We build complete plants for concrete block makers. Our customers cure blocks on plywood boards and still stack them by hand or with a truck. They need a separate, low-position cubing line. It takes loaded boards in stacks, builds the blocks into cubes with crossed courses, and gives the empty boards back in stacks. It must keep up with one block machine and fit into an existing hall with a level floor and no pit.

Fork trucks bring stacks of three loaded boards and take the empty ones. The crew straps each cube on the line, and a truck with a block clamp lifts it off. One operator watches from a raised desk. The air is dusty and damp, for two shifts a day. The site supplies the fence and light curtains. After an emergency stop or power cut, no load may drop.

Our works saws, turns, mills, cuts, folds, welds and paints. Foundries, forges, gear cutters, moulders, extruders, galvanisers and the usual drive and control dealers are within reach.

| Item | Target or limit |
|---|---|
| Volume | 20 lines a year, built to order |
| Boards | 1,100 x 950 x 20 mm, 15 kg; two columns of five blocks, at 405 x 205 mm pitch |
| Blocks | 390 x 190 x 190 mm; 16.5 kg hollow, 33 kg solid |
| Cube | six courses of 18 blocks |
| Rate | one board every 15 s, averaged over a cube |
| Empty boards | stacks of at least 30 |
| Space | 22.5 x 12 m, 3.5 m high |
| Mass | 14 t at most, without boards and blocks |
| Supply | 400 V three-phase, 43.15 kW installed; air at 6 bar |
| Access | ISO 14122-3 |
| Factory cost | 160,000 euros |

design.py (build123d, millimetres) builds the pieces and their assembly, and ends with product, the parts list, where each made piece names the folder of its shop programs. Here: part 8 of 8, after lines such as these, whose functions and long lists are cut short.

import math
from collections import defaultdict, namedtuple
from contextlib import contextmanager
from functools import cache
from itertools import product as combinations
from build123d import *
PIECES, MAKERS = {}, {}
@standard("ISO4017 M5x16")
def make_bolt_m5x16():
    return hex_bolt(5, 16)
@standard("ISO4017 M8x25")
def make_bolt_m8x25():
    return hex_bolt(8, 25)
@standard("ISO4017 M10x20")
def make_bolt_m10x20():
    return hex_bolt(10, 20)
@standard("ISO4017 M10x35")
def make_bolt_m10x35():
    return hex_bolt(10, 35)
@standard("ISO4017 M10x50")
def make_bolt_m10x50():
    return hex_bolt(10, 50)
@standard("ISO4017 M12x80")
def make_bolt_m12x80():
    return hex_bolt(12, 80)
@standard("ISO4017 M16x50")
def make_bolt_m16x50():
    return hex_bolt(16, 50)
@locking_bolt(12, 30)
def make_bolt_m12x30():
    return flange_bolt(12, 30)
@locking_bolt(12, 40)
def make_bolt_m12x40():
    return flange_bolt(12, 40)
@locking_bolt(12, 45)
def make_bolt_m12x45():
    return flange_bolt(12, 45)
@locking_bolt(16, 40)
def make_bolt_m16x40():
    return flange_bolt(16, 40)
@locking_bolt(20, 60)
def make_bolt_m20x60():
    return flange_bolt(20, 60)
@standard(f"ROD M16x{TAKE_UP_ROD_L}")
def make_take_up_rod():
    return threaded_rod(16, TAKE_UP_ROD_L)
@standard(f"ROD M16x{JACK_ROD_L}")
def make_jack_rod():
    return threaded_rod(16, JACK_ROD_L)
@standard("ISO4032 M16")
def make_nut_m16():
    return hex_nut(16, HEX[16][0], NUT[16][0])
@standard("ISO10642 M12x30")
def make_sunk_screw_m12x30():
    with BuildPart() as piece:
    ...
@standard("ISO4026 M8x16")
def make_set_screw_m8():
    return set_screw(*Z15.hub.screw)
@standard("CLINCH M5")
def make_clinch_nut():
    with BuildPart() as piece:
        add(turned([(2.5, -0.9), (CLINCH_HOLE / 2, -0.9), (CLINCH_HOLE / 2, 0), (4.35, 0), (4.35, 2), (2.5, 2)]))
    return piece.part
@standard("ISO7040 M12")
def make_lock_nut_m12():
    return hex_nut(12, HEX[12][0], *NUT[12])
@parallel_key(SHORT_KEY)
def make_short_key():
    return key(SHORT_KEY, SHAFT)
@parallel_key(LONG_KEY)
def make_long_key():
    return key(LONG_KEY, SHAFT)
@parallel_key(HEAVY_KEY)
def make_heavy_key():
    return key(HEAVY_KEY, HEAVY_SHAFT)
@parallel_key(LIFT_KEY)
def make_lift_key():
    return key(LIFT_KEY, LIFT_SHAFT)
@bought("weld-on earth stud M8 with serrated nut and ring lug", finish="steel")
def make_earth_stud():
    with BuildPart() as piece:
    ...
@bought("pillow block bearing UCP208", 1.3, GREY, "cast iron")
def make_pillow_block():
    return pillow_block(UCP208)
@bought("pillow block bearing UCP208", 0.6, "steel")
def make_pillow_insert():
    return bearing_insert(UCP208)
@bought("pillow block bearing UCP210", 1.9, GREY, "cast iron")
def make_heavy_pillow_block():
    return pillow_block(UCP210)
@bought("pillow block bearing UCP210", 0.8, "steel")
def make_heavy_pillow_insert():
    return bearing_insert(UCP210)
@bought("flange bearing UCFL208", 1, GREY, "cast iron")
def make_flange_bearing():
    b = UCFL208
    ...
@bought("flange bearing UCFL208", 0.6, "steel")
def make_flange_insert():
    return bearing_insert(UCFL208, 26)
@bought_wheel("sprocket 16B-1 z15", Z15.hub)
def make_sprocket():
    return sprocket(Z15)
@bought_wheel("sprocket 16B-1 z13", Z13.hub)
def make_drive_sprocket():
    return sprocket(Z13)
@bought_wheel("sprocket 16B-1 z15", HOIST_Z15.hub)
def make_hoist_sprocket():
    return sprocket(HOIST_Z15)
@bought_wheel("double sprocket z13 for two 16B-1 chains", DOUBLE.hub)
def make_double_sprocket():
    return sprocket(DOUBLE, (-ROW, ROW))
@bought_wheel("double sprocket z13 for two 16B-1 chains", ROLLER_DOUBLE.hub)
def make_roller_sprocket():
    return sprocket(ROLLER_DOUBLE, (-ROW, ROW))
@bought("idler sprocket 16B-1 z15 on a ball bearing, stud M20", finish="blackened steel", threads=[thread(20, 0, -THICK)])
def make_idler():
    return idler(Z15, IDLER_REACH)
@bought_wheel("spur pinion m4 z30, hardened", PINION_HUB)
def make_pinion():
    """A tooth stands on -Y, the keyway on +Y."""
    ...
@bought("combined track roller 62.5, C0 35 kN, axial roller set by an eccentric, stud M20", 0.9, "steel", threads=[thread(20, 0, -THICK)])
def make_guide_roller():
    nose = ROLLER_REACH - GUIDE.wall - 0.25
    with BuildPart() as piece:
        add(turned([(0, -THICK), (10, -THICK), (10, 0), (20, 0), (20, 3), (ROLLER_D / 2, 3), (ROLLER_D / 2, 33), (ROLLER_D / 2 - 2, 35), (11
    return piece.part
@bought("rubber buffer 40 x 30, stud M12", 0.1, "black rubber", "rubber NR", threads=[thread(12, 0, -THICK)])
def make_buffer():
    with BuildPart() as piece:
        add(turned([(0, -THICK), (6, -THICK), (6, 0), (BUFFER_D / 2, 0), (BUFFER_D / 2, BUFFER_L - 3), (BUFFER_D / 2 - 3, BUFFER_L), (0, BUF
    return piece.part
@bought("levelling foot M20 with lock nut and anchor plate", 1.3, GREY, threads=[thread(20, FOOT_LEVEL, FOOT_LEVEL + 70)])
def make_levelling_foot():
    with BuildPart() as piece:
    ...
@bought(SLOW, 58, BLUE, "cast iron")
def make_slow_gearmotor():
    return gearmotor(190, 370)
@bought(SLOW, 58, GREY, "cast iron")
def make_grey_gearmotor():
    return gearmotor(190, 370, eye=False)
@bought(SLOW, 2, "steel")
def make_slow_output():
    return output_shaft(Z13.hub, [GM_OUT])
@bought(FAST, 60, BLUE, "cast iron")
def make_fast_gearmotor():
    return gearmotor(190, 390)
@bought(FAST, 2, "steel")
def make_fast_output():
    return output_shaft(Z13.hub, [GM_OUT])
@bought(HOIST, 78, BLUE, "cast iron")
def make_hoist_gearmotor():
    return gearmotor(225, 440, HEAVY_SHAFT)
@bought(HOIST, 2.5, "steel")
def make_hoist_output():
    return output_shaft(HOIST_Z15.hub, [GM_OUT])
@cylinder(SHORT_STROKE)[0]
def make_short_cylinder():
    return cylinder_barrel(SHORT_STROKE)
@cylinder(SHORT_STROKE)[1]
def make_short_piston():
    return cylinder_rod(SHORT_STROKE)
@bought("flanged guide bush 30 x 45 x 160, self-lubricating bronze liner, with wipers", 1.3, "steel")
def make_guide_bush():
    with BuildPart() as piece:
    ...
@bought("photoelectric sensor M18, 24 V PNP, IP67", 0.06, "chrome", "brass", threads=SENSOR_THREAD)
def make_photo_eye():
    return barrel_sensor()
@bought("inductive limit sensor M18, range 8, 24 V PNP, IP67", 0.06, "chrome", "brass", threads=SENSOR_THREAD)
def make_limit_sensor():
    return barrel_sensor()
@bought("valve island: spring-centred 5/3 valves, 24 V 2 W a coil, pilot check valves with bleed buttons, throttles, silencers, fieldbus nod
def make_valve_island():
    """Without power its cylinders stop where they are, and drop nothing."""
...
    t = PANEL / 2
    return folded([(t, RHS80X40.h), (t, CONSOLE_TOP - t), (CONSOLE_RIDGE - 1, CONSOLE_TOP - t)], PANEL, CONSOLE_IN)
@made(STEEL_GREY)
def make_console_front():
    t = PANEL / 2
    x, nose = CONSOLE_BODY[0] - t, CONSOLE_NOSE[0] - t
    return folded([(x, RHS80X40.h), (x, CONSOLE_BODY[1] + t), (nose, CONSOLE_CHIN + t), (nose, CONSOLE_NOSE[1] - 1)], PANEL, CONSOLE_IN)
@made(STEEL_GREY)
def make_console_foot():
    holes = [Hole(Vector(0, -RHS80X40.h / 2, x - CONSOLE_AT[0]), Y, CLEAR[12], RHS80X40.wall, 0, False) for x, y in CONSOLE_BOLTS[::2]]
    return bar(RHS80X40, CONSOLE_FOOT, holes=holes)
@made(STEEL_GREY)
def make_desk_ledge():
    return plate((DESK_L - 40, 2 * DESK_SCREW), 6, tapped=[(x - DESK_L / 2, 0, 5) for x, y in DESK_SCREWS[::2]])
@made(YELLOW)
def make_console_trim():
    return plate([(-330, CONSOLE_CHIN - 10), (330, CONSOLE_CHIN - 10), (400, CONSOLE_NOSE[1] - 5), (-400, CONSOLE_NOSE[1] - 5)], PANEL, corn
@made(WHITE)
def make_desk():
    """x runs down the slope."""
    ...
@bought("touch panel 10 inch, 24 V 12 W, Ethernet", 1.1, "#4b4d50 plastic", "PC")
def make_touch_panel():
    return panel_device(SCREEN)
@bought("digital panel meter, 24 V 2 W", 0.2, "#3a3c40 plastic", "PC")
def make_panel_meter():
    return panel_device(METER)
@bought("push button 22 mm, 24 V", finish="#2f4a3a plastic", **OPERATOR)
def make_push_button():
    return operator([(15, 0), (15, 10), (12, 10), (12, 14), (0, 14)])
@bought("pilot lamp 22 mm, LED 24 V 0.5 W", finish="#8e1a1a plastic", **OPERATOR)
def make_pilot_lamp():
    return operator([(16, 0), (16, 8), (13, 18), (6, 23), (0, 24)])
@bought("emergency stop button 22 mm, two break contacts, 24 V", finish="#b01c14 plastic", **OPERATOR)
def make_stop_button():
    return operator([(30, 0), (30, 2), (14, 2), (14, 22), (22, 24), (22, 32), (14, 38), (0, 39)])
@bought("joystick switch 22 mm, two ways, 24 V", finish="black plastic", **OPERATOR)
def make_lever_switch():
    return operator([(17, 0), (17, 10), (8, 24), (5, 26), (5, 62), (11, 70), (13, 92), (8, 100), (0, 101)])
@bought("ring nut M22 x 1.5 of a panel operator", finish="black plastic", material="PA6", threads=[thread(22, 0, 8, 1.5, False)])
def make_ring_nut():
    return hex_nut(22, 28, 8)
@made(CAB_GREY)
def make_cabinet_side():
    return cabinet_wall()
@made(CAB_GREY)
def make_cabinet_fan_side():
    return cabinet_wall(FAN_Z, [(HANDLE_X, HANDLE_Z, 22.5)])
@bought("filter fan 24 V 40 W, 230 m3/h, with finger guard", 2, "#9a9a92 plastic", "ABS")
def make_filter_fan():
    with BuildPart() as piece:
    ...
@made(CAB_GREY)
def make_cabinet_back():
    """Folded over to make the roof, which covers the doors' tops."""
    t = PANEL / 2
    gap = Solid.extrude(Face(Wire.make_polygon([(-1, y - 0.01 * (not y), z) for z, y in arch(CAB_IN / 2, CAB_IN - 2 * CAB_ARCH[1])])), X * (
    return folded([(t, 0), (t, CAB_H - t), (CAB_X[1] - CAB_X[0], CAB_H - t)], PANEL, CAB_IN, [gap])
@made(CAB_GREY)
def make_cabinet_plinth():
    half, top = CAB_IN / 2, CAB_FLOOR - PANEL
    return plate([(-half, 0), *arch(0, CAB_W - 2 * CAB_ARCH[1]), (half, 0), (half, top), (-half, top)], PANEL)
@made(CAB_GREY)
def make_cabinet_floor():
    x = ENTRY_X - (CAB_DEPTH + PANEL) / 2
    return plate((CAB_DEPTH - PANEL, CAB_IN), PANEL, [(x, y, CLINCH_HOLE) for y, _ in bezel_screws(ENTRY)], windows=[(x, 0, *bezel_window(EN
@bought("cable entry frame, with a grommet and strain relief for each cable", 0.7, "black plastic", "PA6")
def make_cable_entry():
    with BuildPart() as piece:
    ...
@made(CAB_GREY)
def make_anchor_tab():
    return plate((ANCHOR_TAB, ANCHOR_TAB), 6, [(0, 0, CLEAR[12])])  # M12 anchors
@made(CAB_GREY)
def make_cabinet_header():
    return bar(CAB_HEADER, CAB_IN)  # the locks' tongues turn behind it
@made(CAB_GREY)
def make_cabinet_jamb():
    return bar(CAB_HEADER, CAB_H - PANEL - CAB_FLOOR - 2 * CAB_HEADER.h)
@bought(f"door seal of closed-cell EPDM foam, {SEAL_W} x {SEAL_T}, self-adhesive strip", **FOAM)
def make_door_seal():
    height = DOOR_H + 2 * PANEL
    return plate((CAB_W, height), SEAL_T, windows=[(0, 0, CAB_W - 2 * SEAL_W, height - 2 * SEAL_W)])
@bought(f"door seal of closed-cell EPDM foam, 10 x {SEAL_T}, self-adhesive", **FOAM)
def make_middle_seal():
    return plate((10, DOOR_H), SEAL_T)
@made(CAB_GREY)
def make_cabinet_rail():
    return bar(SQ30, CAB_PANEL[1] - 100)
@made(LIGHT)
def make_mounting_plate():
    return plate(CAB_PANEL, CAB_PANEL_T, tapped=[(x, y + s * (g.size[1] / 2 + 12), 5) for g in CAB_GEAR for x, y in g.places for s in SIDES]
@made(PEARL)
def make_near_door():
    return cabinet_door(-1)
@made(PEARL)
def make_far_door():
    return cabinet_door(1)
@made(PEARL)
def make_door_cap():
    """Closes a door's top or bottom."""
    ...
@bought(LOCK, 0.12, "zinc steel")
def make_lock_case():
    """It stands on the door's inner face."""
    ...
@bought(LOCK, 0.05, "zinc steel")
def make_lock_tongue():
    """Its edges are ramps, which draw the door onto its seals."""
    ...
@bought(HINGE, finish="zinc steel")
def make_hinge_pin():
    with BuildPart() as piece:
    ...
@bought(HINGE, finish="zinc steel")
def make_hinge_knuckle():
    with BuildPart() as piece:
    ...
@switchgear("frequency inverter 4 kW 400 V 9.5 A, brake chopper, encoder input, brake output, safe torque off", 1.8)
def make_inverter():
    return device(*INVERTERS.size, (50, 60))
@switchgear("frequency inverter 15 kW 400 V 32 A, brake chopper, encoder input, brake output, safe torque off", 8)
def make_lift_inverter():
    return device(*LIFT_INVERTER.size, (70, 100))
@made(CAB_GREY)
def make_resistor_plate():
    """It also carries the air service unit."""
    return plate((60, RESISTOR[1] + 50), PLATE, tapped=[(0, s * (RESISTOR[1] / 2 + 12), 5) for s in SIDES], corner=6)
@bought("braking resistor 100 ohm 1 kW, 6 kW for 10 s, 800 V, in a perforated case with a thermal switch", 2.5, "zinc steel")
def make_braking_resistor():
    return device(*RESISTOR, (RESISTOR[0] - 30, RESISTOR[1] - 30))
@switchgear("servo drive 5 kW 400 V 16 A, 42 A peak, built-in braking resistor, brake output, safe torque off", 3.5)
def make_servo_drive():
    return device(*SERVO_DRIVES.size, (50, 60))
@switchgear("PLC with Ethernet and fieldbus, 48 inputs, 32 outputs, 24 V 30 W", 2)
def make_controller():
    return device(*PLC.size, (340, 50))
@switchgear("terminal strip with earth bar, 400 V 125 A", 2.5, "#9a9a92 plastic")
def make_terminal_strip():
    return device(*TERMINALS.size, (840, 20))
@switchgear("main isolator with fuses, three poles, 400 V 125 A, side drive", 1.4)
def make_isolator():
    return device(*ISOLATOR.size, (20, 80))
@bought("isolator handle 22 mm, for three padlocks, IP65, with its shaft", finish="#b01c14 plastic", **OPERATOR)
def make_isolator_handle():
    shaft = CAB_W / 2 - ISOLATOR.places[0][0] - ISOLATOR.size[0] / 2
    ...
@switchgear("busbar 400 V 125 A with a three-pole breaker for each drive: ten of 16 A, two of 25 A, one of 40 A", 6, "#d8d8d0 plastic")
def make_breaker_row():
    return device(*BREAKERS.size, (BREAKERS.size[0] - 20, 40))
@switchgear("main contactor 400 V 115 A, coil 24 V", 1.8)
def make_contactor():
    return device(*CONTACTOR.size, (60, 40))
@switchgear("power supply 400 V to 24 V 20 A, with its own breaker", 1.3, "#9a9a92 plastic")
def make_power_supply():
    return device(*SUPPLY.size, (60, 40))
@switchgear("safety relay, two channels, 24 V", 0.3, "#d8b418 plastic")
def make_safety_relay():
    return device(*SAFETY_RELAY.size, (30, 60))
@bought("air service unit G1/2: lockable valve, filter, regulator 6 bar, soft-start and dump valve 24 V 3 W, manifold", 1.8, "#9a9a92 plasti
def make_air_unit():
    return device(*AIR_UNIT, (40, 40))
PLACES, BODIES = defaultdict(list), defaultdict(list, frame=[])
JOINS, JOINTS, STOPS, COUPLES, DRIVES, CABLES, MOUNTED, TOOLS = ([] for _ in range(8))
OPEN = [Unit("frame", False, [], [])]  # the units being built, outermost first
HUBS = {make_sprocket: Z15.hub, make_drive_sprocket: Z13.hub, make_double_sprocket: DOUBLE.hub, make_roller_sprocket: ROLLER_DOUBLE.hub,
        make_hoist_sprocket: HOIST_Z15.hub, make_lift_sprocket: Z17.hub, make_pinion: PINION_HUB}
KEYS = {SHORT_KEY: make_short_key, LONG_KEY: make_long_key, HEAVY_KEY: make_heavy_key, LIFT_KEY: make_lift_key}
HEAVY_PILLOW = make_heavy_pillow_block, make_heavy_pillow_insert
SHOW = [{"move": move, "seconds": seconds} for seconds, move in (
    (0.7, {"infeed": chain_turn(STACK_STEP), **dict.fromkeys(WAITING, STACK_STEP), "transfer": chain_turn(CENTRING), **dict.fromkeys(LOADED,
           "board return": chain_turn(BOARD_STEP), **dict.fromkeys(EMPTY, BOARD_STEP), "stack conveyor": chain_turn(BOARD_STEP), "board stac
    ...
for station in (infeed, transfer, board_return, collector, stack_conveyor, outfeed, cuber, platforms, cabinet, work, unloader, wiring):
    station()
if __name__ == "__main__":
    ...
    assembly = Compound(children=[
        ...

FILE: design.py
        *[place * make_junction_box() for place in PLACES["Junction box"]],  # Junction box
        *[place * make_gantry_guard_upright() for place in PLACES["Gantry guard upright"]],  # Gantry guard upright
        *[place * make_gantry_band() for place in PLACES["Gantry band"]],  # Gantry band
        *[place * make_gantry_hood_side() for place in PLACES["Gantry hood side"]],  # Gantry hood side
        *[place * make_gantry_hood_end() for place in PLACES["Gantry hood end"]],  # Gantry hood end
    ])

    product = {
        "name": "Low-position concrete block cubing line",
        "yearly": 20,
        "pieces": {name: PIECES[name] for name in PLACES},
        "bodies": dict(BODIES),
        "joins": JOINS,
        "joints": JOINTS,
        "stops": STOPS,
        "couples": COUPLES,
        "drives": DRIVES,
        "tools": TOOLS,
        # 400 V, three phases, 125 A: terminals, fused isolator, main contactor, then a busbar with one breaker for each drive.
        #   Ten inverters of 9.5 A: infeed, unloader travel, unloader hoist, transfer, board return, collector, stack conveyor,
        #   turntable, support plate, outfeed. One of 32 A: cube lift. Two servo drives of 16 A: the carriages.
        #   The three hoists' inverters brake into resistors of 1 kW: two in parallel for the cube lift, one each for the unloader and the collector.
        #   Each motor's cable also holds its earth core and the cores of its brake and encoder, which its own drive serves.
        #   Earth: straps from each motor to its frame's stud, and from the cabinet and both doors to the earth bar.
        # 24 V, 20 A, from the power supply: PLC, safety relay, touch panel and desk, meters, fans, valve islands, sensors.
        #   Each hoist and the support plate has a limit sensor at both ends, ahead of its stop blocks; the gantry's sensor has two flags.
        #   The desk's stop button and the four stop stations open the safety relay. It drops the contactor, the drives' torque,
        #   the valve coils' 24 V and the dump valve: the spring brakes close, the supply is vented, and check valves hold each cylinder where it is.
        #   The site's fence and light curtains go to the same relay; they are not drawn
        # Air, 6 bar, from the service unit and its dump valve: six valve islands, and from them two hoses to each cylinder.
        "cables": CABLES,
        "order": OPEN[0].steps,
        "show": SHOW,
        "stands": False,
        "mounted": MOUNTED,
        "spec": {"grams": 12_000_000, "volts": 400, "watts": 43150},
    }
